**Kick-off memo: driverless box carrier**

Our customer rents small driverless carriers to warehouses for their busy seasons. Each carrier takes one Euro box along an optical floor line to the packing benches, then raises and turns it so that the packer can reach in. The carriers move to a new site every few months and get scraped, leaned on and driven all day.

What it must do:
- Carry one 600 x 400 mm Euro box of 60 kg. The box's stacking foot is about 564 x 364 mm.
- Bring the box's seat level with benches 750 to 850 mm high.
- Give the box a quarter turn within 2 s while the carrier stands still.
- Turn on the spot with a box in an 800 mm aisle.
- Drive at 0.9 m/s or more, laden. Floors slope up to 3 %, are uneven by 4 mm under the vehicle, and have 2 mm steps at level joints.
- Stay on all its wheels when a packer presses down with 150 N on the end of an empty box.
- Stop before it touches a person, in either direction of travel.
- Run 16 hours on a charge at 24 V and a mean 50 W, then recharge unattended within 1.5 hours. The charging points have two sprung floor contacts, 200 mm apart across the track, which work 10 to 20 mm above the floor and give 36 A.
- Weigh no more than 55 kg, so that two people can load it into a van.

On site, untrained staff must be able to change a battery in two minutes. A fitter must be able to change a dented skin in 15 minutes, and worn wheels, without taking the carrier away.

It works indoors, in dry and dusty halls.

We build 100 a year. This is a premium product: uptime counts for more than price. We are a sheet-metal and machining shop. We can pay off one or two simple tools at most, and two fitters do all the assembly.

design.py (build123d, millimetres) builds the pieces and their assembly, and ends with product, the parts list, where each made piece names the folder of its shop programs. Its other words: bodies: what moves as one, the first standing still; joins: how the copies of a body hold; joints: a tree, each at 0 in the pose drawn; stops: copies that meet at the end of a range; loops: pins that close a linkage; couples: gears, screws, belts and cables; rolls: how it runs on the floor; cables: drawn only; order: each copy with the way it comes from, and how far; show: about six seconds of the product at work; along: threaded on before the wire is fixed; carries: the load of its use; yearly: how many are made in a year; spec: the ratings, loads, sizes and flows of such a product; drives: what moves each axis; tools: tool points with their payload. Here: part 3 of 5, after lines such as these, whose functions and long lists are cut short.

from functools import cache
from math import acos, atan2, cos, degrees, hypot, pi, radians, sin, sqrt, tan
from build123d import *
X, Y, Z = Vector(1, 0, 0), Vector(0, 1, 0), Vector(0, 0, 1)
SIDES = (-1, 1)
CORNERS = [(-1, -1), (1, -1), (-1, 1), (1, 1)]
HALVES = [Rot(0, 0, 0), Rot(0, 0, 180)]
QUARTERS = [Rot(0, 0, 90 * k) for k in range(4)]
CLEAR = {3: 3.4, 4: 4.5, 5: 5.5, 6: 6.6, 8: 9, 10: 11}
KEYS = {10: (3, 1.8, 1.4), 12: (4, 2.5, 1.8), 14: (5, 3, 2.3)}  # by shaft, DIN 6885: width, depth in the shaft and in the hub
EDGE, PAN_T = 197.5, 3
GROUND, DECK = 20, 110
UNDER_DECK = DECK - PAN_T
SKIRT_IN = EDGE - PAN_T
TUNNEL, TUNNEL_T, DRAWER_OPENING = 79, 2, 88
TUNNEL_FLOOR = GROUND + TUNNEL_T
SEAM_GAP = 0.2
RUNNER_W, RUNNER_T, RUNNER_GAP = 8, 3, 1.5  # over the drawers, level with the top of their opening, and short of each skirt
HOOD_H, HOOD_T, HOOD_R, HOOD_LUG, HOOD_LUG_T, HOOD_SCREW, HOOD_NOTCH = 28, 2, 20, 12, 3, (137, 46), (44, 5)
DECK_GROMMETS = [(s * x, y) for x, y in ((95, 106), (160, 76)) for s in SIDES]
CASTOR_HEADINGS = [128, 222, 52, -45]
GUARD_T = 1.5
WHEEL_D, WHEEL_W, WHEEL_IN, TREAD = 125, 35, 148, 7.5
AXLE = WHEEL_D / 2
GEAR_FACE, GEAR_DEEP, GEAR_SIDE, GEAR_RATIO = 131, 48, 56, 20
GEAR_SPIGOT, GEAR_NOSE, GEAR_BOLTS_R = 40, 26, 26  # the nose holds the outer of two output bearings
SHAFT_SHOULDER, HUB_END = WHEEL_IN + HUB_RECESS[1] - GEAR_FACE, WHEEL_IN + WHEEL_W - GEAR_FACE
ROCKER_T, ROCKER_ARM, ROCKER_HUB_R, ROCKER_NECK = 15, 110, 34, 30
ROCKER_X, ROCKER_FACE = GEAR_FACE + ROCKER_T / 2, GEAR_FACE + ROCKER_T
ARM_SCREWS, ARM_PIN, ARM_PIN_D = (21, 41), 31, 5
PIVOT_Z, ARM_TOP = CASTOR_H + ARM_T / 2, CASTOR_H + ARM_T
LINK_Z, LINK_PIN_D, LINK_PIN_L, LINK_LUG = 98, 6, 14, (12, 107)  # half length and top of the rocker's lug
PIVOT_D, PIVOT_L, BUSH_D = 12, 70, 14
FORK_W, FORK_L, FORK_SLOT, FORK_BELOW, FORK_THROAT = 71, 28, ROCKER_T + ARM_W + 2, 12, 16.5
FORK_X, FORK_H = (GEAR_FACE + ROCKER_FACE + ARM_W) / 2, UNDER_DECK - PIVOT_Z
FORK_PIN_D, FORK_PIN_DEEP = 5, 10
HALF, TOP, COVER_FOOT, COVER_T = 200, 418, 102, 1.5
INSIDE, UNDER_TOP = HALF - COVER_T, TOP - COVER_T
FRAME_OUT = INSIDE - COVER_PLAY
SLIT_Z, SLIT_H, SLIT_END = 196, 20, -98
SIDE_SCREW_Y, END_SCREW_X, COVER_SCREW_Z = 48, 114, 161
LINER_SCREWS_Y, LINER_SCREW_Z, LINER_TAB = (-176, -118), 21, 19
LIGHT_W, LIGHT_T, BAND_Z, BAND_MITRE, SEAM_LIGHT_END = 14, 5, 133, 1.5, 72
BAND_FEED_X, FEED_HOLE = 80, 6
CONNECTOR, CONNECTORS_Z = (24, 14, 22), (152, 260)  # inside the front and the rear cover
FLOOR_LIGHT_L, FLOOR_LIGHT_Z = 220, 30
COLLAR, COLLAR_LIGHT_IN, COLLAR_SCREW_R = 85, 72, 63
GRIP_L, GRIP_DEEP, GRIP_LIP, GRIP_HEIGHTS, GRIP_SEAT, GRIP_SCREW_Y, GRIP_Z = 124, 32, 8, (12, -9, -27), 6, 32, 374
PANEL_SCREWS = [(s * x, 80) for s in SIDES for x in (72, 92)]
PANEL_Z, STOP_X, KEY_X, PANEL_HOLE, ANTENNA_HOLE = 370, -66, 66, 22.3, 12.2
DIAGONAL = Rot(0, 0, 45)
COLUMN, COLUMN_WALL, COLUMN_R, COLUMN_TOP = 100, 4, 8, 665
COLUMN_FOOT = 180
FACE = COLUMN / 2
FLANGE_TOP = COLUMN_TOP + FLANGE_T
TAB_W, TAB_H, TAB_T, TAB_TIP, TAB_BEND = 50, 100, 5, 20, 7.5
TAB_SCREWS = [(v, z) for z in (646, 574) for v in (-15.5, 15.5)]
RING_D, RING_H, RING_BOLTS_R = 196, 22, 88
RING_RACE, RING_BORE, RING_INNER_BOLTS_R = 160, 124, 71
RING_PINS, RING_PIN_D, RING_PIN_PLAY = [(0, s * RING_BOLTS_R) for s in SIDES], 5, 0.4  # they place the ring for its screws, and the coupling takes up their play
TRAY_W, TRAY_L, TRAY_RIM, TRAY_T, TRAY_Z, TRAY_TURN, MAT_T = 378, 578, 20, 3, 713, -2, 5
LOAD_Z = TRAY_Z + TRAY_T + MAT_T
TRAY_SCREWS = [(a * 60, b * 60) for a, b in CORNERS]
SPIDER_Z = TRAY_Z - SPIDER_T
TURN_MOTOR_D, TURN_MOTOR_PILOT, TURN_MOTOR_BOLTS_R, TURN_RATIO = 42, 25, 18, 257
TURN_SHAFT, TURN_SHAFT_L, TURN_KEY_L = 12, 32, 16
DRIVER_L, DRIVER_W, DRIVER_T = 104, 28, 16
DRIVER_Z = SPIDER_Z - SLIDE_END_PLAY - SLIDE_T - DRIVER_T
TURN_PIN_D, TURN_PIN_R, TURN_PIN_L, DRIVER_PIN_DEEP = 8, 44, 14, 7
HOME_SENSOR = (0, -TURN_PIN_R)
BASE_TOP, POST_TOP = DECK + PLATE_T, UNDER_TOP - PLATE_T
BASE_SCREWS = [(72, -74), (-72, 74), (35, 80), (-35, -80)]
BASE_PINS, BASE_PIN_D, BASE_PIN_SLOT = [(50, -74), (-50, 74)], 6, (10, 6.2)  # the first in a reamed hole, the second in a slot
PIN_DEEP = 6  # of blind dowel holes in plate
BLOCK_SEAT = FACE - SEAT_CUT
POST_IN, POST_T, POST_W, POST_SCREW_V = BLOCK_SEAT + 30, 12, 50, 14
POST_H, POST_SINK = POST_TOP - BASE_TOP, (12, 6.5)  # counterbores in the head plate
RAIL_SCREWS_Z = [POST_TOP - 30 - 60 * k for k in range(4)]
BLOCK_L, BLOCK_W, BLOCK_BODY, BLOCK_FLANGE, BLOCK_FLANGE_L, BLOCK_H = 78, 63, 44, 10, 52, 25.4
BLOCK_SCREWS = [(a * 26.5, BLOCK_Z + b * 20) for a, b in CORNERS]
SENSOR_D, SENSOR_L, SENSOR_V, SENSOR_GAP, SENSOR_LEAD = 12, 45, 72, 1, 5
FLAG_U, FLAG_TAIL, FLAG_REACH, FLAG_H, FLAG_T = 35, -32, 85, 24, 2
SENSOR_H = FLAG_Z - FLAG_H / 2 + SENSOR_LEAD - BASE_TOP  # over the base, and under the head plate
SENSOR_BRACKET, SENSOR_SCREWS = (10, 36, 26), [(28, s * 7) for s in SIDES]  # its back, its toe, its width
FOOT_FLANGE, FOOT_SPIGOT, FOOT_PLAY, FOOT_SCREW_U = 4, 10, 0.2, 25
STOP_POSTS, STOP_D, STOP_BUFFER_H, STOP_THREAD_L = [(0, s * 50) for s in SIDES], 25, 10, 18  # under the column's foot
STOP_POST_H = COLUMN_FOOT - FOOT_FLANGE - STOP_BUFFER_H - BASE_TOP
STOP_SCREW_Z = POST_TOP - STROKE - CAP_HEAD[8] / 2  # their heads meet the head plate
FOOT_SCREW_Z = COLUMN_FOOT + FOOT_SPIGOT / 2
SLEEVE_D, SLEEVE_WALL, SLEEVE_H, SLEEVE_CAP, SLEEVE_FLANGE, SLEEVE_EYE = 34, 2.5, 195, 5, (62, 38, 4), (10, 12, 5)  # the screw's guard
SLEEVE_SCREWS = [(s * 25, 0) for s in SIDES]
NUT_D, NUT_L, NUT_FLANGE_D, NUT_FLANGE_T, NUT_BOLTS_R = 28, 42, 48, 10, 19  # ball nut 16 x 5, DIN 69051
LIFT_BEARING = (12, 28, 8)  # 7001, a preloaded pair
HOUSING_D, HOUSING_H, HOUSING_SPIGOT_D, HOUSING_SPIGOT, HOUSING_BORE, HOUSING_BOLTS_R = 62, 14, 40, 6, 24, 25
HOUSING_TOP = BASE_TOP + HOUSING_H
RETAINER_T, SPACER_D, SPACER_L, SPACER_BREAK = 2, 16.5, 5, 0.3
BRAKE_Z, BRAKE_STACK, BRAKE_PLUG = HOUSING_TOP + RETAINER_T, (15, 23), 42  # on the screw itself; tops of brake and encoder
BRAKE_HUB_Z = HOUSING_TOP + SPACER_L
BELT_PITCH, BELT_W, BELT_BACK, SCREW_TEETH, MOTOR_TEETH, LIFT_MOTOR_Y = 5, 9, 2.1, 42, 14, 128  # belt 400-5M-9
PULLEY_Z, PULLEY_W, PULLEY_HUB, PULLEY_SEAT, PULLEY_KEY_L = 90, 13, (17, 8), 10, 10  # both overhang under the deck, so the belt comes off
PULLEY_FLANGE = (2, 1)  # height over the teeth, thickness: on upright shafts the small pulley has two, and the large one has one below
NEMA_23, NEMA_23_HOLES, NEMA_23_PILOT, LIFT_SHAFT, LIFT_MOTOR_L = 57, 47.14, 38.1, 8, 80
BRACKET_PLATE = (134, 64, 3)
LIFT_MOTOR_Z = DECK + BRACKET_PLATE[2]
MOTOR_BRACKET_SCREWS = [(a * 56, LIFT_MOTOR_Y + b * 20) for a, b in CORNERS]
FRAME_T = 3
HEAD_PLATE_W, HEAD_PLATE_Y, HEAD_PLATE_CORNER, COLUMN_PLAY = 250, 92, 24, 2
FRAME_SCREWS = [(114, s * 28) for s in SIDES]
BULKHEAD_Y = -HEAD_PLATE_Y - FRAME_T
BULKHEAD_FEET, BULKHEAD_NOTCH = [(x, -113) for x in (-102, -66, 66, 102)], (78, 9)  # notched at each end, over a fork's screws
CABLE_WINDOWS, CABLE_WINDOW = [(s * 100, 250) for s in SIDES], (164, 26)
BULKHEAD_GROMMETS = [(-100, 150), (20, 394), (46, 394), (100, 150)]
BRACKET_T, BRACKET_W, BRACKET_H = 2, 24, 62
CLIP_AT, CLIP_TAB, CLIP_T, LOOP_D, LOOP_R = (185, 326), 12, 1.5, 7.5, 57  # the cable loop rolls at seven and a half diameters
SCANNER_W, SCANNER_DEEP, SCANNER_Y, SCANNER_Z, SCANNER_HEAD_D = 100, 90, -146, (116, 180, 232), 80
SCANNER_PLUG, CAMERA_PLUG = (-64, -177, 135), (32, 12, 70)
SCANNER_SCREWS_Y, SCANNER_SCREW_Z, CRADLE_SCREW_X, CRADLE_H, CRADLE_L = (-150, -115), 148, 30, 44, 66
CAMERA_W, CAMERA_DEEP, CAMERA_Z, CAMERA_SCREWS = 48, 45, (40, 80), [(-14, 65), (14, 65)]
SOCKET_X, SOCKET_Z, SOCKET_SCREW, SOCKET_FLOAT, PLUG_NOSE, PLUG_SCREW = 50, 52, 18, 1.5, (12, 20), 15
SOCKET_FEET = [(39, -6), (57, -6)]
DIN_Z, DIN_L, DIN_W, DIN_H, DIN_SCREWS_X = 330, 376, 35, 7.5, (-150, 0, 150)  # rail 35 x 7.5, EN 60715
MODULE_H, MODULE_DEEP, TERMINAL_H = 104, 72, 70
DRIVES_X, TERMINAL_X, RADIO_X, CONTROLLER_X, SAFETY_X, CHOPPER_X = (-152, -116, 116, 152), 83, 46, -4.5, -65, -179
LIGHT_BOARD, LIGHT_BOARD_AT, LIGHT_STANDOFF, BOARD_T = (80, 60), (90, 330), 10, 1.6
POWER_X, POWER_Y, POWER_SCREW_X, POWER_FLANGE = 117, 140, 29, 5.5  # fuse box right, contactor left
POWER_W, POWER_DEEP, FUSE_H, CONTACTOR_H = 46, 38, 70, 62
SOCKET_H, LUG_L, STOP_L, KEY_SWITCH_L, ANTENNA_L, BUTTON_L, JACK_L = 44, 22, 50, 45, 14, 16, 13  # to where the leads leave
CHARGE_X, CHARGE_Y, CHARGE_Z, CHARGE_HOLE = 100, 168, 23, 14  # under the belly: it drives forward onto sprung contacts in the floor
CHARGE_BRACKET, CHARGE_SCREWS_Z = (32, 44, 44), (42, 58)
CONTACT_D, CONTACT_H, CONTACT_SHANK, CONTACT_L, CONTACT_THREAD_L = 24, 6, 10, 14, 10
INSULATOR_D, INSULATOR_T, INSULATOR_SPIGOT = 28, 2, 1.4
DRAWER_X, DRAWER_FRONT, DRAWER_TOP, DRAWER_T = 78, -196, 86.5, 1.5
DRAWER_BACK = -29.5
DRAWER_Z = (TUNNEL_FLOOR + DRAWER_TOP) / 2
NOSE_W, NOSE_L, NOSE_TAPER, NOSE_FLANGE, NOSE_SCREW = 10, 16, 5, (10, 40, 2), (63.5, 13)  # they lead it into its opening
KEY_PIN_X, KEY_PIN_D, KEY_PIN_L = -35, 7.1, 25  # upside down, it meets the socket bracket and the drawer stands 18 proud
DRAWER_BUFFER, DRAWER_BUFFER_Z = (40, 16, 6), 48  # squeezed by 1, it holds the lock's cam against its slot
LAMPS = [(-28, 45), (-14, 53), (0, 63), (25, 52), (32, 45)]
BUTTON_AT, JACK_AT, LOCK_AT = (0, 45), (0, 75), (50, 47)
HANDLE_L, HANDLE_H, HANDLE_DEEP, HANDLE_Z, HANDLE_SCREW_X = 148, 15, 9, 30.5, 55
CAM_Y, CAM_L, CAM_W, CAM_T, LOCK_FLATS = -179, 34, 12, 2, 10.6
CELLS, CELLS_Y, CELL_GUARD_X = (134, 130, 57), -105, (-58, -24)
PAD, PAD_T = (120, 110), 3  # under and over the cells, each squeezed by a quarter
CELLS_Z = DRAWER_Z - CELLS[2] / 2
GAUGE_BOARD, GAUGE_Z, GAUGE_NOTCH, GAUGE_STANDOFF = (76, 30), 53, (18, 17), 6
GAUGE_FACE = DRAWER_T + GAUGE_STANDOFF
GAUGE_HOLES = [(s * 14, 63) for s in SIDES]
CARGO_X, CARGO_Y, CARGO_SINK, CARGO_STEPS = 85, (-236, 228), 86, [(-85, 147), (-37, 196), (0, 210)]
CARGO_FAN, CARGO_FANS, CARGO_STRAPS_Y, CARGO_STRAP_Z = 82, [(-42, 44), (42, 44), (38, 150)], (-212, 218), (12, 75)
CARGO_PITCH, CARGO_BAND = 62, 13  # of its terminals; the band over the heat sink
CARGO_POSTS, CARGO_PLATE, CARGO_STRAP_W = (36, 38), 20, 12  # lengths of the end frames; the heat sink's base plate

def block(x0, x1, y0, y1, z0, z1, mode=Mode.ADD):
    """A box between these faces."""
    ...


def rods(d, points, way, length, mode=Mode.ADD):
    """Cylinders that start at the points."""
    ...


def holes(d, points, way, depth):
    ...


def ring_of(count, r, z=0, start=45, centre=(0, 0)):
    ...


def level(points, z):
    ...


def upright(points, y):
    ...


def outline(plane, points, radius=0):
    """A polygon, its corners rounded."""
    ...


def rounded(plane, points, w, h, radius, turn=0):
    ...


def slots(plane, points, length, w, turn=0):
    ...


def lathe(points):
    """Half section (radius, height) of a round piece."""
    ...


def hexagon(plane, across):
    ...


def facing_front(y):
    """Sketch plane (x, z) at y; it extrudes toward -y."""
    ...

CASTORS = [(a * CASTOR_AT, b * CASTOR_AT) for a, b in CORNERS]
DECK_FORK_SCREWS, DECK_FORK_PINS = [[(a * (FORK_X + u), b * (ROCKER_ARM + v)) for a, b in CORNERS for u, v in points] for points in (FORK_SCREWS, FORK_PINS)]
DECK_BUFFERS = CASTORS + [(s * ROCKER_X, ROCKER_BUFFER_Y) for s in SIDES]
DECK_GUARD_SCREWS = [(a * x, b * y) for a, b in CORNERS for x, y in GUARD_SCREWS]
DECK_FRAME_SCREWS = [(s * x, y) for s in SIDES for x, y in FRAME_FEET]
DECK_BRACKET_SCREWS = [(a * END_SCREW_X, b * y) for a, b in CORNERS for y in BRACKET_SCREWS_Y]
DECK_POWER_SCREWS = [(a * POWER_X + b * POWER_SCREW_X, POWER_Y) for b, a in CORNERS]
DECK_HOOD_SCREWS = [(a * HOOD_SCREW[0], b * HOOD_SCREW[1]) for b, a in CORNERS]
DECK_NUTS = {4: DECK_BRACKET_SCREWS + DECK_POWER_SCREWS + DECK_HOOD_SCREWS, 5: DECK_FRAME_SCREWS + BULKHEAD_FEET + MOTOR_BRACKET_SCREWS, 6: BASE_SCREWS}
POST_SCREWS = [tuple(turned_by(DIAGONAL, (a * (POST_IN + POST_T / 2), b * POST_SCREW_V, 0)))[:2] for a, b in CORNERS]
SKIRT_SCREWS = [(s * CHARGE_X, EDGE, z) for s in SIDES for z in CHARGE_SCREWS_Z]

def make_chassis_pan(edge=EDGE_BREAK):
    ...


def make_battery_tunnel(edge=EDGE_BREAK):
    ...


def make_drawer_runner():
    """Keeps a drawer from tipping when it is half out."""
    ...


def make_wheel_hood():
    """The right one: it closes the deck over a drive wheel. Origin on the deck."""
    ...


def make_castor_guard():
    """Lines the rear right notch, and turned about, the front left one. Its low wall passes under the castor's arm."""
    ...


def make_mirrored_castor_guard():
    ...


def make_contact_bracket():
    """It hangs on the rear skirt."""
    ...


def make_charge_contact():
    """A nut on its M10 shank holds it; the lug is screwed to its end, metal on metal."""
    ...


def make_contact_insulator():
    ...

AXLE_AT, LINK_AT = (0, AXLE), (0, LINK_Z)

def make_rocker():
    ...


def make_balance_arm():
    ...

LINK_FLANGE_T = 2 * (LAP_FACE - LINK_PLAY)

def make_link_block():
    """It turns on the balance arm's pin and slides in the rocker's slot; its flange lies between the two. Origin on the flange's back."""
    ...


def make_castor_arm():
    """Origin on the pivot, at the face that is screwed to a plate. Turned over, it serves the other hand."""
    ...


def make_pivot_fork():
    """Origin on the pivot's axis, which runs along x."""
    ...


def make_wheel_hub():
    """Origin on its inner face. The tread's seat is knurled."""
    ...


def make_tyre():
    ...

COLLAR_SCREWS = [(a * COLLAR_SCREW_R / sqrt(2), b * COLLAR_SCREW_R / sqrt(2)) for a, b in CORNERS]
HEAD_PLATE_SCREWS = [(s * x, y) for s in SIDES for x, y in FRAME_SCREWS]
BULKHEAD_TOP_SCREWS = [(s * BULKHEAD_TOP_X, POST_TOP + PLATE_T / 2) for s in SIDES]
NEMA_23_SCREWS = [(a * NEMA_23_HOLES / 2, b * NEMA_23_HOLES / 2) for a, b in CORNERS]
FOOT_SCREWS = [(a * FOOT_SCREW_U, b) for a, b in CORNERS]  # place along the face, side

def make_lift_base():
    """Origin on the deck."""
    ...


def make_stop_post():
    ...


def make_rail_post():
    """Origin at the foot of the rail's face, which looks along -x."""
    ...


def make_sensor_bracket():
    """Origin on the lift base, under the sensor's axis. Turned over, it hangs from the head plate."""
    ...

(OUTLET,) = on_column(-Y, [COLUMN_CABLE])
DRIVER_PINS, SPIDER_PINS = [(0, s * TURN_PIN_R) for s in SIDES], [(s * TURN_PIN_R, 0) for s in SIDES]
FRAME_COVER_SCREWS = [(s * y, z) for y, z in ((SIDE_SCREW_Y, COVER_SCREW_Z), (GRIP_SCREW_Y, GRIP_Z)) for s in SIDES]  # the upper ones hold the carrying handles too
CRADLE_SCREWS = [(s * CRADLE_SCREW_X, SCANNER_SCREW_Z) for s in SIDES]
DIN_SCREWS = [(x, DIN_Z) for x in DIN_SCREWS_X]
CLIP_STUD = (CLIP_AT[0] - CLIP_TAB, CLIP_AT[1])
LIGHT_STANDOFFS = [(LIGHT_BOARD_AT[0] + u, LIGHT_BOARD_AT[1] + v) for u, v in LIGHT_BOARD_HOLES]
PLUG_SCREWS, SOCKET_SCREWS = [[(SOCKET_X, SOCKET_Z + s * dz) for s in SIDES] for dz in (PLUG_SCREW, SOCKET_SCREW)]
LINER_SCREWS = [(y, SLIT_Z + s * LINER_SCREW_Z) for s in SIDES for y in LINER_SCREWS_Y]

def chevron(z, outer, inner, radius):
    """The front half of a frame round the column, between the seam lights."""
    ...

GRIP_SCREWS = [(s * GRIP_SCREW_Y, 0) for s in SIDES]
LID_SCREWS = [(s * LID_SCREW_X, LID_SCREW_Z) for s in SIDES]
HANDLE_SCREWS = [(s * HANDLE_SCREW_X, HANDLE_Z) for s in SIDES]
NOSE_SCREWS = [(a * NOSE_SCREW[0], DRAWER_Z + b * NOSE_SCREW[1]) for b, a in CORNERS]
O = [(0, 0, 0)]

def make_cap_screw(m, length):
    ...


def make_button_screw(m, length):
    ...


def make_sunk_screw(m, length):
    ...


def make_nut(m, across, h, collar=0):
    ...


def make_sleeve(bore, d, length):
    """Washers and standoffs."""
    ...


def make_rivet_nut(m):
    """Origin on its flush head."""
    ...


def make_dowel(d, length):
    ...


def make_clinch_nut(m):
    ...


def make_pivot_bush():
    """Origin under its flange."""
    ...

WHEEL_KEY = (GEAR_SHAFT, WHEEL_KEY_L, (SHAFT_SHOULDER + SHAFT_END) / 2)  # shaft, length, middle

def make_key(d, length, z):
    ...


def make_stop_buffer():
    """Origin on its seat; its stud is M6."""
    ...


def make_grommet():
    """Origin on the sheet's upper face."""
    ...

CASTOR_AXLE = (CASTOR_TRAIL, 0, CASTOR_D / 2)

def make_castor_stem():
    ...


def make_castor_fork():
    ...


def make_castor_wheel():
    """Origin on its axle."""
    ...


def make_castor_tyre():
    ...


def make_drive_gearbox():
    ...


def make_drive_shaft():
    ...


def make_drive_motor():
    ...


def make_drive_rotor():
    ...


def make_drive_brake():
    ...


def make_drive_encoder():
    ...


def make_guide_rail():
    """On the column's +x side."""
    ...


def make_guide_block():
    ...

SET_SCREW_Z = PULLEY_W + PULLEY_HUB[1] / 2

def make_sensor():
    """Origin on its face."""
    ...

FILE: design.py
# ---------------------------------------------------------------- sensors, controls and lights


def make_scanner():
    foot, neck, top = SCANNER_Z
    with BuildPart() as p:
        extrude(rounded(Plane.XY.offset(foot), [(0, SCANNER_Y)], SCANNER_W, SCANNER_DEEP, 6), neck - foot)
        rods(14, [SCANNER_PLUG], X, 15)  # M12 plug
        for s in SIDES:
            holes(5, [(s * SCANNER_W / 2, y, SCANNER_SCREW_Z) for y in SCANNER_SCREWS_Y], -s * X, 10)
    return p.part


def make_scanner_window():
    """Origin on the scanner's axis."""
    _, neck, top = SCANNER_Z
    r = SCANNER_HEAD_D / 2
    with BuildPart() as p:
        revolve(lathe([(0, neck), (r + 1.5, neck), (r + 1.5, neck + 4), (r - 5, neck + 6), (r, top - 16), (r, top - 3), (r - 3, top), (0, top)]), Axis.Z)
    return p.part


def make_track_camera():
    foot, top = CAMERA_Z
    with BuildPart() as p:
        extrude(rounded(Plane.XY.offset(foot), [(0, 0)], CAMERA_W, CAMERA_DEEP, 3), top - foot)
        rods(34, [(0, 0, foot)], -Z, 6)
        holes(16, [(0, 0, foot - 6)], Z, 3)
        rods(10, [CAMERA_PLUG], -X, 9)  # M8 plug
        for s in SIDES:
            holes(4, upright(CAMERA_SCREWS, s * CAMERA_DEEP / 2), -s * Y, 9)
    return p.part


SOCKET_DEEP, INSERT_DEEP, INSERT_WALL, PLUG_REACH = 20, 14, 2, 15


def nose_outline(y, gap, radius):
    """The battery plug's nose, standing off by gap."""
    return rounded(facing_front(y), [(SOCKET_X, SOCKET_Z)], PLUG_NOSE[0] + 2 * gap, PLUG_NOSE[1] + 2 * gap, radius)


def make_battery_socket():
    y = -CAMERA_DEEP / 2
    with BuildPart() as p:
        block(SOCKET_X - 12, SOCKET_X + 12, y, y + SOCKET_DEEP, SOCKET_Z - SOCKET_H / 2, SOCKET_Z + SOCKET_H / 2)
        extrude(nose_outline(y, INSERT_WALL + SOCKET_FLOAT, 1), -INSERT_DEEP, mode=Mode.SUBTRACT)
        holes(3, upright(SOCKET_SCREWS, y), Y, 7)
    return p.part


def make_socket_insert():
    """It floats in the socket, and is deeper than the plug reaches."""
    y = -CAMERA_DEEP / 2
    with BuildPart() as p:
        extrude(nose_outline(y, INSERT_WALL, 1), -INSERT_DEEP)
        extrude(nose_outline(y, 0.1, 1), y - DRAWER_BACK - PLUG_REACH - 2, mode=Mode.SUBTRACT)
        chamfer(p.faces().sort_by(Axis.Y)[0].inner_wires()[0].edges(), 0.9)
    return p.part


def make_battery_plug():
    y = DRAWER_BACK - DRAWER_T
    with BuildPart() as p:
        block(SOCKET_X - 9, SOCKET_X + 9, y - 7, y, SOCKET_Z - 18, SOCKET_Z + 18)
        extrude(nose_outline(y, 0, 2.5), -PLUG_REACH - DRAWER_T)
        chamfer(p.faces().sort_by(Axis.Y)[-1].edges(), 2)
        holes(3, upright(PLUG_SCREWS, y), -Y, 7)
    return p.part


def make_cell_block():
    w, l, h = CELLS
    with BuildPart() as p:
        extrude(rounded(Plane.YZ, [(0, h / 2)], l, h, 6), w / 2, both=True)
        block(*CELL_GUARD_X, l / 2, l / 2 + 7, 10, h - 10)  # protection board
    return p.part


@cache
def make_panel_part(head, h, neck, length, bore=0, deep=0):
    """A round part for a hole in a panel; origin on the panel's face."""
    with BuildPart() as p:
        rods(head, O, Z, h)
        chamfer(p.faces().sort_by(Axis.Z)[-1].edges(), h / 3)
        rods(neck, O, -Z, length)
        if bore:
            holes(bore, [(0, 0, h)], -Z, deep)
    return p.part


LOCK_L = CAM_Y - CAM_T / 2 - DRAWER_FRONT - 0.1


def make_lock_cylinder():
    """Origin on the drawer's face; its square end takes the cam."""
    with BuildPart() as p:
        rods(7.9, [(0, 0, 2)], -Z, LOCK_L + 2.1)
        rods(10.4, [(0, 0, 2)], -Z, 1)
        block(-2.75, 2.75, -2.75, 2.75, -LOCK_L, -LOCK_L - CAM_T)
        block(-0.7, 0.7, -2.8, 2.8, -4, 2, Mode.SUBTRACT)
        holes(4, [(0, 0, -LOCK_L - CAM_T)], Z, 7)
    return p.part


def make_lock_cam():
    with BuildPart() as p:
        extrude(slots(Plane.XY.offset(-LOCK_L - 0.1), [((CAM_L - CAM_W / 2) / 2, 0)], CAM_L + CAM_W / 2, CAM_W), -CAM_T)
        block(-2.8, 2.8, -2.8, 2.8, 0, -LOCK_L - 2 * CAM_T, Mode.SUBTRACT)
    return p.part


def make_lock_barrel():
    with BuildPart() as p:
        add(make_panel_part(15, 2, 12, LOCK_L, 8, LOCK_L + 2))
        holes(10.6, [(0, 0, 2)], -Z, 1.05)
        for s in SIDES:
            block(s * LOCK_FLATS / 2, s * 7, -7, 7, -LOCK_L, 0, Mode.SUBTRACT)
    return p.part


def make_stop_mushroom():
    with BuildPart() as p:
        revolve(lathe([(0, 6), (10, 6), (10, 14), (19, 14), (20, 20), (14, 24), (0, 25)]), Axis.Z)
    return p.part


def make_cable_lug():
    with BuildPart() as p:
        rods(16, O, Z, 1)
        block(0, LUG_L, -4, 4, 0, 1)
        rods(8, [(LUG_L, 0, 4)], -X, 11)
        holes(5.3, O, Z, 1)
    return p.part


def make_din_rail():
    """Origin on the bulkhead's face."""
    half = [(12.5, 1), (12.5, DIN_H), (DIN_W / 2, DIN_H), (DIN_W / 2, DIN_H - 1), (13.5, DIN_H - 1), (13.5, 0)]
    with BuildPart() as p:
        extrude(outline(Plane.YZ, half + [(-y, z) for y, z in half[::-1]]), DIN_L / 2, both=True)
        holes(CLEAR[4], [(x, 0, 0) for x in DIN_SCREWS_X], Z, 1)
    return p.part


@cache
def make_module(w, h=MODULE_H, deep=MODULE_DEEP):
    """A module with its rail clip and two rows of terminals; origin as the rail's."""
    x = w / 2 - 0.1
    with BuildPart() as p:
        block(-x, x, -h / 2, h / 2, 3.5, deep)
        block(-x, x, -DIN_W / 2, DIN_W / 2, DIN_H - 1, DIN_H, Mode.SUBTRACT)
        block(-x, x, 0.6 - DIN_W / 2, DIN_W / 2 - 0.6, 0, DIN_H, Mode.SUBTRACT)
        block(-x, x, 16 - h / 2, h / 2 - 16, deep, deep + 8)
        for s in SIDES:
            block(3 - x, x - 3, s * (h / 2 - 3), s * (h / 2 - 13), deep, deep + 5)
    return p.part


@cache
def make_power_part(h):
    """Fuse box or contactor, on its foot; origin on the deck."""
    x = POWER_SCREW_X
    with BuildPart() as p:
        extrude(rounded(Plane.XY, [(0, 0)], 2 * x + 12, POWER_DEEP, 4), POWER_FLANGE)
        extrude(rounded(Plane.XY, [(0, 0)], POWER_W, POWER_DEEP, 4), h)
        holes(CLEAR[4], [(s * x, 0, 0) for s in SIDES], Z, POWER_FLANGE)
    return p.part


def make_band_light():
    """The front one; its sleeve is mitred at the corners."""
    with BuildPart() as p:
        band = Plane.XY.offset(BAND_Z)
        extrude(rounded(band, [(0, 0)], 2 * (HALF + LIGHT_T), 2 * (HALF + LIGHT_T), 2 * COVER_T + LIGHT_T), LIGHT_W / 2, both=True)
        fillet(p.edges().filter_by(Plane.XY), 4)
        extrude(rounded(band, [(0, 0)], 2 * HALF, 2 * HALF, 2 * COVER_T), LIGHT_W, both=True, mode=Mode.SUBTRACT)
        split(bisect_by=facing_front(-SEAM_GAP))
        with Locations(*[Pos(s * (HALF + 0.5), -HALF - 0.5, BAND_Z) * Rot(0, 0, 45 * s) for s in SIDES]):
            Box(BAND_MITRE, 2 * LIGHT_T, LIGHT_W, align=(Align.CENTER, Align.MAX, Align.CENTER), mode=Mode.SUBTRACT)
    return p.part


def make_seam_light():
    """The right one: up the side and over the top."""
    foot = BAND_Z + LIGHT_W / 2 + SEAM_GAP
    with BuildPart() as p:
        extrude(rounded(Plane.XZ, [(0, 0)], 2 * (HALF + LIGHT_T), 2 * (TOP + LIGHT_T), 2 * LIGHT_T), LIGHT_W / 2, both=True)
        fillet(p.edges().filter_by(Plane.XZ), 4)
        block(SEAM_LIGHT_END, 2 * HALF, -LIGHT_W, LIGHT_W, foot, 2 * TOP, Mode.INTERSECT)
        block(0, HALF, -LIGHT_W, LIGHT_W, 0, TOP, Mode.SUBTRACT)
    return p.part


def make_collar_light():
    with BuildPart() as p:
        extrude(chevron(0, COLLAR, COLLAR_LIGHT_IN, 2), LIGHT_T - 1)
    return p.part


def make_floor_light():
    with BuildPart() as p:
        block(-FLOOR_LIGHT_L / 2, FLOOR_LIGHT_L / 2, -LIGHT_W / 2, LIGHT_W / 2, 0, LIGHT_T)
        fillet(p.edges().filter_by(Axis.X).group_by(Axis.Z)[-1], 4)
    return p.part

# ---------------------------------------------------------------- cargo (origin on the mat)


def make_cargo_housing():
    (x0, z0), (x1, z1), (x2, z2) = CARGO_STEPS
    y0, y1 = CARGO_Y
    with BuildPart() as p:
        extrude(outline(facing_front(y1), [(x0, 0), (CARGO_X, 0), (CARGO_X, z2), (x2, z2), (x2, z1), (x1, z1), (x1, z0), (x0, z0)]), y1 - y0, dir=-Y)
        block(-CARGO_X, CARGO_X, y0 + CARGO_POSTS[0], y1 - CARGO_POSTS[1], 0, CARGO_SINK, Mode.SUBTRACT)
        for y, high in ((y0 + 10, z0), (y1 - 28, CARGO_SINK)):  # seams of the end frames
            block(-CARGO_X, 1 - CARGO_X, y, y + 1, 0, high, Mode.SUBTRACT)
        block(-CARGO_X, CARGO_X, y0, y0 + 1, CARGO_SINK, CARGO_SINK + CARGO_BAND, Mode.SUBTRACT)
        block(-CARGO_X, 1 - CARGO_X, y0, y1, CARGO_SINK, CARGO_SINK + CARGO_BAND, Mode.SUBTRACT)
        rods(6, [*[(x0, y, CARGO_SINK + 20) for y in (-185, -65, 55, 175)], *[(x0, y, CARGO_SINK + 37) for y in (160, 175)]], -X, 2)
        rods(6, [(x1, y, z0 + 10) for y in (-215, -90, 65, 200)], -X, 2)
        rods(6, upright([(-82, 108), (-82, 135), (-72, 141), (-45, 141), (-28, 155), (-28, 183), (-14, 190), (15, 203), (70, 203)], y0), -Y, 2)
        rods(7, upright([(s * (CARGO_X - 4), CARGO_SINK + CARGO_BAND / 2) for s in SIDES], y0 + 1), -Y, 3)
        rods(6, [(20, -180 + CARGO_PITCH * k, z2) for k in range(5)] + [(78, -174 + CARGO_PITCH * k, z2) for k in (0, 1, 3, 4)], Z, 2.5)
        for x, y, z, length, h in [(58, -72, z2, 20, 4), (64, -88, z2, 12, 4), (72, -100, z2, 20, 7), *[(x1 - 12, 10 - CARGO_PITCH * k, z0, 18, 6) for k in (0, 1, 3)]]:
            block(x, x + 10, y, y + length, z, z + h)  # sockets
        for x, z, first, count, apart, h in ((x0, z0, -180, 7, 16, 10), (x1, z1, -153, 5, 10, 14)):  # pairs of slots
            for y in [first + CARGO_PITCH * k + dy for k in range(count) for dy in (0, apart)]:
                block(x, x + 2, y - 1, y + 1, z - h, z, Mode.SUBTRACT)
    return p.part


def make_cargo_heat_sink():
    with BuildPart() as p:
        for x, foot in ((CARGO_X - 2, 0), (CARGO_X - 1, CARGO_SINK - CARGO_PLATE)):
            block(-x, x, CARGO_Y[0] + CARGO_POSTS[0], CARGO_Y[1] - CARGO_POSTS[1], foot, CARGO_SINK)
    return p.part


def make_cargo_terminals(count, w, h):
    with BuildPart() as p:
        block(0, w, 0, count * CARGO_PITCH, 0, h)
        for k in range(1, count):
            block(0, 2, k * CARGO_PITCH - 1, k * CARGO_PITCH + 1, 0, h, Mode.SUBTRACT)
    return p.part


def make_cargo_fan():
    with BuildPart() as p:
        extrude(rounded(Plane.XY, [(0, 0)], CARGO_FAN, CARGO_FAN, 4), 5)
        for r in range(15, 39, 5):
            revolve(lathe([(r, 2), (r + 3, 2), (r + 3, 5), (r, 5)]), Axis.Z, mode=Mode.SUBTRACT)
        with Locations(*[Pos(0, 0, 2) * Rot(0, 0, 45 * k) for k in range(4)]):
            Box(CARGO_FAN - 4, 2, 3, align=(Align.CENTER, Align.CENTER, Align.MIN))
        rods(6, ring_of(4, 50, 5), Z, 1.5)
    return p.part


def make_cargo_strap(lean):
    """A carrying loop on the housing's side, falling toward +y by lean; origin on that face."""
    low, high = CARGO_STRAP_Z
    path = [(0, low - 8), (4, 40), (0.45 * lean, 85), (lean - 4, 112), (lean, 135), (0.65 * lean, 160), (0.2 * lean, 140), (0, 100), (0, high - 8)]
    with BuildPart() as p:
        with BuildSketch(Plane.YZ.offset(-2)):
            with BuildLine():
                Spline(*path)
            trace(line_width=4)
        extrude(amount=CARGO_STRAP_W, dir=-X)
        rods(14, [(0, 0, low), (0, 0, high)], -X, CARGO_STRAP_W + 2)
    return p.part


def make_cargo_strap_screw():
    """Its head and washer."""
    with BuildPart() as p:
        revolve(lathe([(0, 0), (10, 0), (10, 1.5), (5.5, 1.5), (5, 4), (3, 5), (0, 5)]), Axis.Z)
        extrude(hexagon(Plane.XY.offset(5), 4), -2.5, mode=Mode.SUBTRACT)
    return p.part


# ---------------------------------------------------------------- where the copies stand (left before right, front before rear)


def place(point, z=Z, x=None):
    return Location(Plane(point, x_dir=x, z_dir=z))


def places(points, z=Z):
    return [place(p, z) for p in points]


def within(frames, inner):
    return [a * b for a in frames for b in inner]


def lifted(frames, *heights):
    return within(frames, [Pos(0, 0, h) for h in heights])


HERE = [Location()]
SWIVELS = [Pos(x, y) * Rot(0, 0, a) for (x, y), a in zip(CASTORS, CASTOR_HEADINGS)]
GEAR_FACES = [place((s * GEAR_FACE, 0, AXLE), s * X, s * Y) for s in SIDES]
PLATES = [place((s * ROCKER_X, 0, 0), X, Y) for s in SIDES]
FORKS = [place((a * FORK_X, b * ROCKER_ARM, PIVOT_Z), Z, b * X) for a, b in CORNERS]
ARMS = [place((a * ROCKER_FACE, b * ROCKER_ARM, PIVOT_Z), a * b * Z, a * X) for a, b in CORNERS]
SENSOR_MOUNTS = [DIAGONAL * place((0, SENSOR_V, z), way, X) for z, way in ((BASE_TOP, Z), (POST_TOP, -Z))]
LOWER_SENSOR, UPPER_SENSOR = within(SENSOR_MOUNTS, [place((FLAG_U - SENSOR_GAP, 0, SENSOR_H), -X)])
GUIDES, COLUMN_FACES = within([DIAGONAL], HALVES), within([DIAGONAL], QUARTERS)
LIFT_MOTOR = [Pos(0, LIFT_MOTOR_Y, LIFT_MOTOR_Z)]
LIFT_BRAKE = Pos(0, 0, BRAKE_Z) * Rot(0, 0, 135)  # its plug looks between the posts
TURNED = Rot(0, 0, TRAY_TURN)
CONTACTS = [Pos(s * CHARGE_X, 0) for s in SIDES]
DIN_RAIL = place((0, BULKHEAD_Y, DIN_Z), -Y, X)
LINERS = [Pos(0, 0, SLIT_Z) * Rot(0, a, 0) for a in (0, 180)]
GRIPS = [place((s * HALF, 0, GRIP_Z), s * X, s * Y) for s in SIDES]
COVER_BRACKETS = [Pos(a * END_SCREW_X, 0, DECK) * Rot(0, 0, 90 - 90 * b) for a, b in CORNERS]
CARGO = TURNED * Pos(0, 0, LOAD_Z)
LUG_Z = CHARGE_Z - INSULATOR_T + CONTACT_L
NUT_SEAT, BEARINGS_Z = COLUMN_FOOT - FOOT_FLANGE, HOUSING_TOP - 2 * LIFT_BEARING[2]
STOP_FACES = within([DIAGONAL], [place((0, s * FACE, STOP_SCREW_Z), s * Y) for s in SIDES])
on_rail = lambda *xs: [DIN_RAIL * Pos(x, 0) for x in xs]
on_contact = lambda z, way=Z, x=None: within(CONTACTS, [place((0, CHARGE_Y, z), way, x)])
on_drawer = lambda points: within(HALVES, [place((x, DRAWER_FRONT, z), -Y, X) for x, z in points])
in_drawer = lambda points, depth=DRAWER_T: within(HALVES, [place((x, DRAWER_FRONT + depth, z), Y, X) for x, z in points])
on_rear = lambda *xs: places([(x, FRAME_OUT, PANEL_Z) for x in xs], Y)
in_rear = lambda *xs: places([(x, FRAME_OUT - FRAME_T, PANEL_Z) for x in xs], -Y)

AT = {
    "Chassis pan": HERE, "Battery tunnel": HERE, "Drawer runner": within(HALVES[::-1], [Pos(TUNNEL - RUNNER_W, 0, DRAWER_OPENING)]),
    "Wheel hood": lifted(HALVES[::-1], DECK), "Hood screw": places(level(DECK_HOOD_SCREWS, DECK + HOOD_LUG_T)),
    **{f"Deck nut M{m}": places(level(nuts, UNDER_DECK), -Z) for m, nuts in DECK_NUTS.items()},
    "Castor guard": HALVES[::-1], "Mirrored castor guard": HALVES[::-1],
    "Guard nut": places(level(DECK_GUARD_SCREWS, UNDER_DECK - GUARD_T), -Z), "Guard screw": places(level(DECK_GUARD_SCREWS, DECK)),
    "Castor stem": SWIVELS, "Castor fork": SWIVELS,
    "Castor wheel": within(SWIVELS, [place(CASTOR_AXLE, Y)]), "Castor tyre": within(SWIVELS, [place(CASTOR_AXLE, Y)]),
    "Contact bracket": CONTACTS, "Contact bracket screw": places(SKIRT_SCREWS, Y),
    "Contact bracket nut": within(CONTACTS, places([(0, SKIRT_IN - PAN_T, z) for z in CHARGE_SCREWS_Z], -Y)),
    "Charge contact": on_contact(CHARGE_Z - INSULATOR_T, -Z), "Contact nut": on_contact(CHARGE_Z + PAN_T + INSULATOR_T),
    "Contact insulator": within(CONTACTS, [place((0, CHARGE_Y, CHARGE_Z), -Z), place((0, CHARGE_Y, CHARGE_Z + PAN_T))]),
    "Cable lug": on_contact(LUG_Z, Z, -Y), "Lug screw": on_contact(LUG_Z + 1),
    "Grommet": places(level(DECK_GROMMETS, DECK)) + places(upright(BULKHEAD_GROMMETS, BULKHEAD_Y), -Y),
    "Floor light": [place((s * SKIRT_IN, 0, FLOOR_LIGHT_Z), -s * X, Y) for s in SIDES],

    "Rocker": PLATES, "Balance arm": PLATES, "Link pin": within(PLATES, [place((*LINK_AT, ROCKER_T / 2), -Z)]),
    "Link block": within(PLATES, [place((*LINK_AT, LINK_FLANGE_T / 2), -Z, X)]),
    "Castor arm": ARMS, "Arm dowel": within(ARMS, [place((PIN_DEEP, ARM_PIN, 0), -X)]), "Arm screw": within(ARMS, places([(-ROCKER_T, v, 0) for v in ARM_SCREWS], -X)),
    **{name: GEAR_FACES for name in ("Drive gearbox", "Drive shaft", "Drive motor", "Drive rotor", "Drive brake", "Drive encoder", "Wheel key")},
    "Gearbox screw": within(GEAR_FACES, places(ring_of(4, GEAR_BOLTS_R, ROCKER_T))),
    "Wheel hub": lifted(GEAR_FACES, WHEEL_IN - GEAR_FACE), "Tyre": lifted(GEAR_FACES, WHEEL_IN - GEAR_FACE),
    "Hub washer": lifted(GEAR_FACES, HUB_END), "Hub screw": lifted(GEAR_FACES, HUB_END + 2),
    "Pivot fork": FORKS, "Pivot bush": within(FORKS, [place((s * FORK_SLOT / 2, 0, 0), -s * X) for s in SIDES]),
    "Pivot pin": within(FORKS, [place((-PIVOT_L / 2, 0, 0), X)]),
    "Fork dowel": places(level(DECK_FORK_PINS, UNDER_DECK - FORK_PIN_DEEP)), "Fork screw": places(level(DECK_FORK_SCREWS, DECK)),
    "Bogie buffer": places(level(DECK_BUFFERS, UNDER_DECK), -Z), "Buffer nut": places(level(DECK_BUFFERS, DECK)),

    "Lift base": [Pos(0, 0, DECK)], "Base screw": places(level(BASE_SCREWS, BASE_TOP)), "Base dowel": places(level(BASE_PINS, DECK + PIN_DEEP - 10)),
    "Stop post": places(level(STOP_POSTS, BASE_TOP)), "Stop post screw": places(level(STOP_POSTS, DECK), -Z),
    "Stop buffer": places(level(STOP_POSTS, BASE_TOP + STOP_POST_H)), "Stop rivet nut": STOP_FACES, "Stop screw": STOP_FACES,
    "Rail post": within(GUIDES, [Pos(POST_IN, 0, BASE_TOP)]),
    "Post screw": places(level(POST_SCREWS, DECK), -Z), "Post top screw": places(level(POST_SCREWS, UNDER_TOP - POST_SINK[1])),
    "Guide rail": GUIDES, "Guide block": GUIDES,
    "Rail screw": within(GUIDES, places([(POST_IN + POST_T, 0, z) for z in RAIL_SCREWS_Z], X)),
    **{name: within(GUIDES, places([(u, v, z) for v, z in BLOCK_SCREWS], X)) for name, u in (("Block screw", BLOCK_SEAT + BLOCK_FLANGE), ("Block rivet nut", BLOCK_SEAT))},
    "Sensor bracket": SENSOR_MOUNTS, "Sensor bracket screw": within(SENSOR_MOUNTS, places(level(SENSOR_SCREWS, FRAME_T))),
    "Lift down sensor": [LOWER_SENSOR], "Lift sensor": [UPPER_SENSOR], "Lift flag": [DIAGONAL],
    "Sensor nut": within(SENSOR_MOUNTS, [place((SENSOR_BRACKET[0] + u, 0, SENSOR_H), way) for u, way in ((0, -X), (FRAME_T, X))]),
    "Column": lifted([DIAGONAL], COLUMN_FOOT), "Column foot": lifted([DIAGONAL], COLUMN_FOOT),
    "Foot screw": within([DIAGONAL], [place((u, s * FACE + (FLAG_T if s > 0 else 0), FOOT_SCREW_Z), s * Y) for u, s in FOOT_SCREWS]),
    "Screw guard": lifted([DIAGONAL], COLUMN_FOOT + FOOT_SPIGOT),
    "Screw guard screw": within([DIAGONAL], places(level(SLEEVE_SCREWS, COLUMN_FOOT + FOOT_SPIGOT + SLEEVE_FLANGE[2]))),
    **{name: within(lifted([DIAGONAL], COLUMN_FOOT), [place(OUTLET, -Y, -Z)]) for name in ("Column socket", "Column plug")},
    "Ball screw": HERE, "Brake key": HERE, "Pulley key": HERE, "Ball nut": lifted([DIAGONAL], NUT_SEAT),
    "Nut screw": within([DIAGONAL], places(ring_of(4, NUT_BOLTS_R, NUT_SEAT - NUT_FLANGE_T), -Z)),
    "Bearing housing": lifted(HERE, BASE_TOP), "Bearing retainer": lifted(HERE, HOUSING_TOP), "Housing screw": places(ring_of(4, HOUSING_BOLTS_R, DECK), -Z),
    **{f"Lift bearing {ring}": lifted(HERE, BEARINGS_Z, BEARINGS_Z + LIFT_BEARING[2]) for ring in ("inner", "outer")},
    "Spacer": lifted(HERE, BEARINGS_Z - SPACER_L, HOUSING_TOP), "Spindle nut": [place((0, 0, BEARINGS_Z - SPACER_L), -Z)],
    "Lift brake": [LIFT_BRAKE], "Lift encoder": [LIFT_BRAKE], "Lift brake hub": lifted(HERE, BRAKE_HUB_Z),
    "Brake screw": within([LIFT_BRAKE], places(ring_of(4, HOUSING_BOLTS_R, BRAKE_STACK[0]))),
    "Screw pulley": lifted(HERE, PULLEY_Z), "Pulley washer": [place((0, 0, PULLEY_Z), -Z)], "Pulley screw": [place((0, 0, PULLEY_Z - 1.5), -Z)],
    "Lift belt": lifted(HERE, PULLEY_Z + PULLEY_FLANGE[1]),
    "Lift motor": LIFT_MOTOR, "Lift rotor": LIFT_MOTOR, "Motor pulley": [Pos(0, LIFT_MOTOR_Y, PULLEY_Z)],
    "Motor pulley set screw": [place((LIFT_SHAFT / 2 + 3.5, LIFT_MOTOR_Y, PULLEY_Z + SET_SCREW_Z), X)],
    "Lift motor screw": within(LIFT_MOTOR, places(level(NEMA_23_SCREWS, -BRACKET_PLATE[2]), -Z)),
    "Motor bracket": [Pos(0, LIFT_MOTOR_Y, DECK)], "Motor bracket screw": places(level(MOTOR_BRACKET_SCREWS, LIFT_MOTOR_Z)),

    "Side frame": HALVES[::-1], "Frame screw": places(level(DECK_FRAME_SCREWS, DECK + FRAME_T)),
    "Frame top nut": within(HALVES[::-1], places(level(FRAME_SCREWS, POST_TOP - FRAME_T), -Z)),
    "Frame side nut": within(HALVES[::-1], places([(FRAME_OUT, y, z) for y, z in FRAME_COVER_SCREWS], X)),
    "Head plate": lifted(HERE, POST_TOP), "Head plate screw": places(level(HEAD_PLATE_SCREWS, UNDER_TOP)),
    "Bulkhead": HERE, "Bulkhead foot screw": places(level(BULKHEAD_FEET, DECK + FRAME_T)),
    "Bulkhead top screw": places(upright(BULKHEAD_TOP_SCREWS, BULKHEAD_Y), -Y),
    "Bulkhead nut": places(upright(CRADLE_SCREWS + DIN_SCREWS, -HEAD_PLATE_Y), Y),
    "Window trim": [place((x, BULKHEAD_Y + FRAME_T / 2, z), -Y, X) for x, z in CABLE_WINDOWS],
    "Clip stud": places(upright([CLIP_STUD], BULKHEAD_Y), Y), "Cable clip": [place(*upright([CLIP_STUD], -HEAD_PLATE_Y), Y, X)],
    "Clip nut": places(upright([CLIP_STUD], CLIP_T - HEAD_PLATE_Y), Y),
    "Cover bracket": COVER_BRACKETS, "Cover bracket nut": within(COVER_BRACKETS, [place((0, INSIDE - BRACKET_T, COVER_SCREW_Z - DECK), -Y)]),
    "Cover bracket screw": places(level(DECK_BRACKET_SCREWS, DECK + BRACKET_T)),

    "Scanner cradle": HERE, "Cradle screw": places(upright(CRADLE_SCREWS, BULKHEAD_Y - BRACKET_T), -Y),
    "Scanner": HERE, "Scanner window": [Pos(0, SCANNER_Y)],
    "Scanner screw": [place((s * (SCANNER_W / 2 + BRACKET_T), y, SCANNER_SCREW_Z), s * X) for s in SIDES for y in SCANNER_SCREWS_Y],
    "Track camera": HERE, "Socket bracket": HALVES, "Battery socket": HALVES, "Socket insert": HALVES,
    "Camera screw": within(HALVES, places(upright(CAMERA_SCREWS, -CAMERA_DEEP / 2 - BRACKET_T), -Y)),
    "Socket screw": within(HALVES, places(upright(SOCKET_SCREWS, -CAMERA_DEEP / 2 - BRACKET_T), -Y)),
    "Socket bracket screw": within(HALVES, places(level(SOCKET_FEET, GROUND), -Z)),
    "Socket bracket nut": within(HALVES, places(level(SOCKET_FEET, TUNNEL_FLOOR + BRACKET_T))),
    "Mounting rail": [DIN_RAIL], "Mounting rail screw": within(on_rail(*DIN_SCREWS_X), [Pos(0, 0, 1)]),
    "Servo drive": on_rail(*DRIVES_X), "Terminal block": on_rail(TERMINAL_X), "Radio": on_rail(RADIO_X),
    "Controller": on_rail(CONTROLLER_X), "Safety module": on_rail(SAFETY_X), "Brake chopper": on_rail(CHOPPER_X),
    "Light board": [place((LIGHT_BOARD_AT[0], BULKHEAD_Y + LIGHT_STANDOFF, LIGHT_BOARD_AT[1]), Y, -X)],
    "Light board standoff": places(upright(LIGHT_STANDOFFS, BULKHEAD_Y), Y),
    "Light board screw": places(upright(LIGHT_STANDOFFS, BULKHEAD_Y + LIGHT_STANDOFF + BOARD_T), Y),
    "Contactor": [Pos(-POWER_X, POWER_Y, DECK)], "Fuse box": [Pos(POWER_X, POWER_Y, DECK)],
    "Power part screw": places(level(DECK_POWER_SCREWS, DECK + POWER_FLANGE)),

    "Front wall": HERE, "Rear wall": HERE, "Cover top": lifted(HALVES, UNDER_TOP), "Slit liner": LINERS,
    "Liner nut": within(LINERS, [place((s * FRAME_OUT, y, -LINER_SCREW_Z), s * X) for s in SIDES for y in LINER_SCREWS_Y]),
    "Liner screw": [place((s * HALF, y, z), s * X) for s in SIDES for y, z in LINER_SCREWS],
    "Cover screw": within(HALVES, [place((s * HALF, -SIDE_SCREW_Y, COVER_SCREW_Z), s * X) for s in SIDES] + places([(s * END_SCREW_X, -HALF, COVER_SCREW_Z) for s in SIDES], -Y)),
    "Band light": HALVES, "Seam light": HALVES[::-1], "Collar light": lifted(HALVES, TOP + COVER_T),
    "Cover connector": [turn * place((BAND_FEED_X, -INSIDE, z), Y, X) for turn, z in zip(HALVES, CONNECTORS_Z)],
    "Wiper": lifted(HERE, UNDER_TOP), "Collar half": lifted(HALVES, TOP), "Collar screw": places(level(COLLAR_SCREWS, TOP + COVER_T)),
    "Carrying handle": GRIPS, "Carrying handle screw": within(GRIPS, places(level(GRIP_SCREWS, GRIP_SEAT))),
    "Switch panel": HERE, "Panel screw": places(level(PANEL_SCREWS, POST_TOP - FRAME_T), -Z),
    "Stop button": on_rear(STOP_X), "Stop mushroom": on_rear(STOP_X), "Key switch": on_rear(KEY_X), "Panel nut": in_rear(STOP_X, KEY_X),
    "Antenna": on_rear(0), "Antenna nut": in_rear(0),

    "Head flange": lifted(HERE, COLUMN_TOP), "Head tab": lifted(COLUMN_FACES, COLUMN_TOP),
    **{name: within(COLUMN_FACES, places([(u, v, z) for v, z in TAB_SCREWS], X)) for name, u in (("Head rivet nut", FACE), ("Head screw", FACE + TAB_T))},
    "Slewing ring outer": lifted(HERE, FLANGE_TOP), "Slewing ring inner": lifted([TURNED], FLANGE_TOP),
    "Ring screw": places(ring_of(4, RING_BOLTS_R, COLUMN_TOP - TAB_T), -Z), "Ring dowel": places(level(RING_PINS, FLANGE_TOP - PIN_DEEP)),
    **{name: lifted(HERE, COLUMN_TOP) for name in ("Turn motor", "Turn rotor", "Turn brake", "Turn encoder")},
    "Turn shaft": lifted([TURNED], COLUMN_TOP), "Turn key": lifted([TURNED], COLUMN_TOP), "Turn motor screw": places(ring_of(4, TURN_MOTOR_BOLTS_R, FLANGE_TOP)),
    "Turn driver": lifted([TURNED], DRIVER_Z), "Turn slide": lifted([TURNED], DRIVER_Z + DRIVER_T),
    "Driver set screw": [TURNED * place((TURN_SHAFT / 2 + KEYS[TURN_SHAFT][0] - KEYS[TURN_SHAFT][1] + 6, 0, DRIVER_Z + DRIVER_T / 2), X)],
    "Driver dowel": within([TURNED], places(level(DRIVER_PINS, DRIVER_Z + DRIVER_T - DRIVER_PIN_DEEP))),
    "Home target": within([TURNED], places(level(DRIVER_PINS, DRIVER_Z))),
    "Tray home sensor": places(level([HOME_SENSOR], FLANGE_TOP), -Z), "Home sensor nut": places(level([HOME_SENSOR], COLUMN_TOP), -Z),
    "Spider dowel": within([TURNED], places(level(SPIDER_PINS, SPIDER_Z + PIN_DEEP), -Z)),
    "Tray spider": lifted([TURNED], SPIDER_Z), "Spider screw": within([TURNED], places(ring_of(4, RING_INNER_BOLTS_R, TRAY_Z, 0))),
    "Tray": lifted([TURNED], TRAY_Z), "Tray screw": within([TURNED], places(level(TRAY_SCREWS, TRAY_Z + TRAY_T))),
    "Tray mat": lifted([TURNED], TRAY_Z + TRAY_T),

    "Drawer tray": HALVES, "Drawer lid": HALVES, "Battery plug": HALVES,
    "Lid nut": within(HALVES, places(upright(LID_SCREWS, DRAWER_FRONT + 2 * DRAWER_T), Y) + places(upright(LID_SCREWS, DRAWER_BACK - 2 * DRAWER_T), -Y)),
    "Lid screw": within(HALVES, places(upright(LID_SCREWS, DRAWER_FRONT), -Y) + places(upright(LID_SCREWS, DRAWER_BACK), Y)),
    "Plug screw": within(HALVES, places(upright(PLUG_SCREWS, DRAWER_BACK), Y)),
    "Drawer nose": within(HALVES, [Pos(0, DRAWER_BACK, DRAWER_Z) * Rot(0, a, 0) for a in (180, 0)]),
    "Nose screw": within(HALVES, places(upright(NOSE_SCREWS, DRAWER_BACK + NOSE_FLANGE[2]), Y)),
    "Nose nut": within(HALVES, places(upright(NOSE_SCREWS, DRAWER_BACK - DRAWER_T), -Y)),
    "Key pin": within(HALVES, [place((KEY_PIN_X, DRAWER_BACK - DRAWER_T, DRAWER_Z), Y)]),
    "Drawer buffer": within(HALVES, [place((0, DRAWER_BACK, DRAWER_BUFFER_Z), Y, X)]),
    "Cell block": within(HALVES, [Pos(0, CELLS_Y, CELLS_Z)]),
    "Cell pad": within(HALVES, [Pos(0, CELLS_Y, z) for z in (TUNNEL_FLOOR + DRAWER_T, DRAWER_TOP - DRAWER_T - PAD_T)]),
    "Drawer handle": within(HALVES, [Pos(0, DRAWER_FRONT, HANDLE_Z)]), "Handle screw": in_drawer(HANDLE_SCREWS),
    "Gauge lamp": on_drawer(LAMPS), "Gauge button": on_drawer([BUTTON_AT]), "Service socket": on_drawer([JACK_AT]),
    "Lock barrel": on_drawer([LOCK_AT]), "Lock cylinder": on_drawer([LOCK_AT]), "Lock cam": on_drawer([LOCK_AT]),
    "Lock screw": in_drawer([LOCK_AT], CAM_Y + CAM_T / 2 - DRAWER_FRONT),
    "Drawer nut": in_drawer([BUTTON_AT, LOCK_AT]), "Service socket nut": in_drawer([JACK_AT]),
    "Gauge standoff": in_drawer(GAUGE_HOLES), "Gauge board screw": on_drawer(GAUGE_HOLES), "Gauge board nut": in_drawer(GAUGE_HOLES, GAUGE_FACE + BOARD_T),
    "Gauge board": within(HALVES, [place((0, DRAWER_FRONT + GAUGE_FACE + BOARD_T, GAUGE_Z), -Y, X)]),

    "Cargo housing": [CARGO], "Cargo heat sink": [CARGO],
    "Cargo upper terminals": [CARGO * Pos(CARGO_STEPS[1][0] + 2, CARGO_Y[0] + 20, CARGO_STEPS[1][1])],
    "Cargo lower terminals": [CARGO * Pos(CARGO_STEPS[0][0] + 8, CARGO_Y[0] + 64, CARGO_STEPS[0][1])],
    "Cargo fan": within([CARGO], [place((x, CARGO_Y[0], z), -Y, X) for x, z in CARGO_FANS]),
    "Cargo front strap": [CARGO * Pos(-CARGO_X, CARGO_STRAPS_Y[0])], "Cargo rear strap": [CARGO * Pos(-CARGO_X, CARGO_STRAPS_Y[1])],
    "Cargo strap screw": within([CARGO], places([(-CARGO_X - CARGO_STRAP_W - 2, y, z) for y in CARGO_STRAPS_Y for z in CARGO_STRAP_Z], -X)),
}


def copies_of(name, piece):
    return [at * piece for at in AT[name]]


if __name__ == "__main__":
    assembly = Compound(children=[
        *copies_of("Chassis pan", make_chassis_pan()),  # Chassis pan
        *copies_of("Battery tunnel", make_battery_tunnel()),  # Battery tunnel
        *copies_of("Drawer runner", make_drawer_runner()),  # Drawer runner
        *copies_of("Wheel hood", make_wheel_hood()),  # Wheel hood
        *copies_of("Hood screw", make_cap_screw(4, 10)),  # Hood screw
        *copies_of("Deck nut M4", make_clinch_nut(4)),  # Deck nut M4
        *copies_of("Deck nut M5", make_clinch_nut(5)),  # Deck nut M5
        *copies_of("Deck nut M6", make_clinch_nut(6)),  # Deck nut M6
        *copies_of("Castor guard", make_castor_guard()),  # Castor guard
        *copies_of("Mirrored castor guard", make_mirrored_castor_guard()),  # Mirrored castor guard
        *copies_of("Guard nut", make_clinch_nut(4)),  # Guard nut

        *copies_of("Guard screw", make_cap_screw(4, 8)),  # Guard screw
        *copies_of("Castor stem", make_castor_stem()),  # Castor stem
        *copies_of("Castor fork", make_castor_fork()),  # Castor fork
        *copies_of("Castor wheel", make_castor_wheel()),  # Castor wheel
        *copies_of("Castor tyre", make_castor_tyre()),  # Castor tyre
        *copies_of("Contact bracket", make_contact_bracket()),  # Contact bracket
        *copies_of("Contact bracket nut", make_clinch_nut(5)),  # Contact bracket nut
        *copies_of("Contact bracket screw", make_button_screw(5, 10)),  # Contact bracket screw
        *copies_of("Charge contact", make_charge_contact()),  # Charge contact
        *copies_of("Contact insulator", make_contact_insulator()),  # Contact insulator
        *copies_of("Contact nut", make_nut(10, 16, 5)),  # Contact nut
        *copies_of("Cable lug", make_cable_lug()),  # Cable lug
        *copies_of("Lug screw", make_cap_screw(5, 8)),  # Lug screw
        *copies_of("Grommet", make_grommet()),  # Grommet
        *copies_of("Floor light", make_floor_light()),  # Floor light
        *copies_of("Rocker", make_rocker()),  # Rocker
        *copies_of("Balance arm", make_balance_arm()),  # Balance arm
        *copies_of("Link pin", make_dowel(LINK_PIN_D, LINK_PIN_L)),  # Link pin
        *copies_of("Link block", make_link_block()),  # Link block
        *copies_of("Castor arm", make_castor_arm()),  # Castor arm
        *copies_of("Arm dowel", make_dowel(ARM_PIN_D, 2 * PIN_DEEP)),  # Arm dowel
        *copies_of("Arm screw", make_cap_screw(6, 25)),  # Arm screw
        *copies_of("Drive gearbox", make_drive_gearbox()),  # Drive gearbox
        *copies_of("Drive shaft", make_drive_shaft()),  # Drive shaft
        *copies_of("Drive motor", make_drive_motor()),  # Drive motor
        *copies_of("Drive rotor", make_drive_rotor()),  # Drive rotor
        *copies_of("Drive brake", make_drive_brake()),  # Drive brake
        *copies_of("Drive encoder", make_drive_encoder()),  # Drive encoder
        *copies_of("Gearbox screw", make_cap_screw(5, 25)),  # Gearbox screw
        *copies_of("Wheel key", make_key(*WHEEL_KEY)),  # Wheel key
        *copies_of("Wheel hub", make_wheel_hub()),  # Wheel hub
        *copies_of("Tyre", make_tyre()),  # Tyre
        *copies_of("Hub washer", make_sleeve(5.3, 20, 2)),  # Hub washer
        *copies_of("Hub screw", make_button_screw(5, 12)),  # Hub screw
        *copies_of("Pivot fork", make_pivot_fork()),  # Pivot fork
        *copies_of("Pivot bush", make_pivot_bush()),  # Pivot bush
        *copies_of("Pivot pin", make_dowel(PIVOT_D, PIVOT_L)),  # Pivot pin
        *copies_of("Fork dowel", make_dowel(FORK_PIN_D, 12)),  # Fork dowel
        *copies_of("Fork screw", make_cap_screw(6, 12)),  # Fork screw
        *copies_of("Bogie buffer", make_stop_buffer()),  # Bogie buffer
        *copies_of("Buffer nut", make_nut(6, 10, 5.2, 1.8)),  # Buffer nut
        *copies_of("Lift base", make_lift_base()),  # Lift base
        *copies_of("Base screw", make_cap_screw(6, 20)),  # Base screw
        *copies_of("Base dowel", make_dowel(BASE_PIN_D, 10)),  # Base dowel
        *copies_of("Stop post", make_stop_post()),  # Stop post
        *copies_of("Stop post screw", make_sunk_screw(6, 25)),  # Stop post screw
        *copies_of("Stop buffer", make_stop_buffer()),  # Stop buffer
        *copies_of("Rail post", make_rail_post()),  # Rail post
        *copies_of("Post screw", make_cap_screw(6, 20)),  # Post screw
        *copies_of("Post top screw", make_cap_screw(6, 12)),  # Post top screw
        *copies_of("Guide rail", make_guide_rail()),  # Guide rail
        *copies_of("Guide block", make_guide_block()),  # Guide block
        *copies_of("Rail screw", make_cap_screw(6, 20)),  # Rail screw
        *copies_of("Block screw", make_cap_screw(5, 25)),  # Block screw
        *copies_of("Block rivet nut", make_rivet_nut(5)),  # Block rivet nut
        *copies_of("Stop rivet nut", make_rivet_nut(8)),  # Stop rivet nut
        *copies_of("Stop screw", make_cap_screw(8, 12)),  # Stop screw
        *copies_of("Sensor bracket", make_sensor_bracket()),  # Sensor bracket
        *copies_of("Sensor bracket screw", make_cap_screw(4, 10)),  # Sensor bracket screw
        *copies_of("Lift down sensor", make_sensor()),  # Lift down sensor
        *copies_of("Lift sensor", make_sensor()),  # Lift sensor
        *copies_of("Sensor nut", make_nut(12, 18, 6)),  # Sensor nut
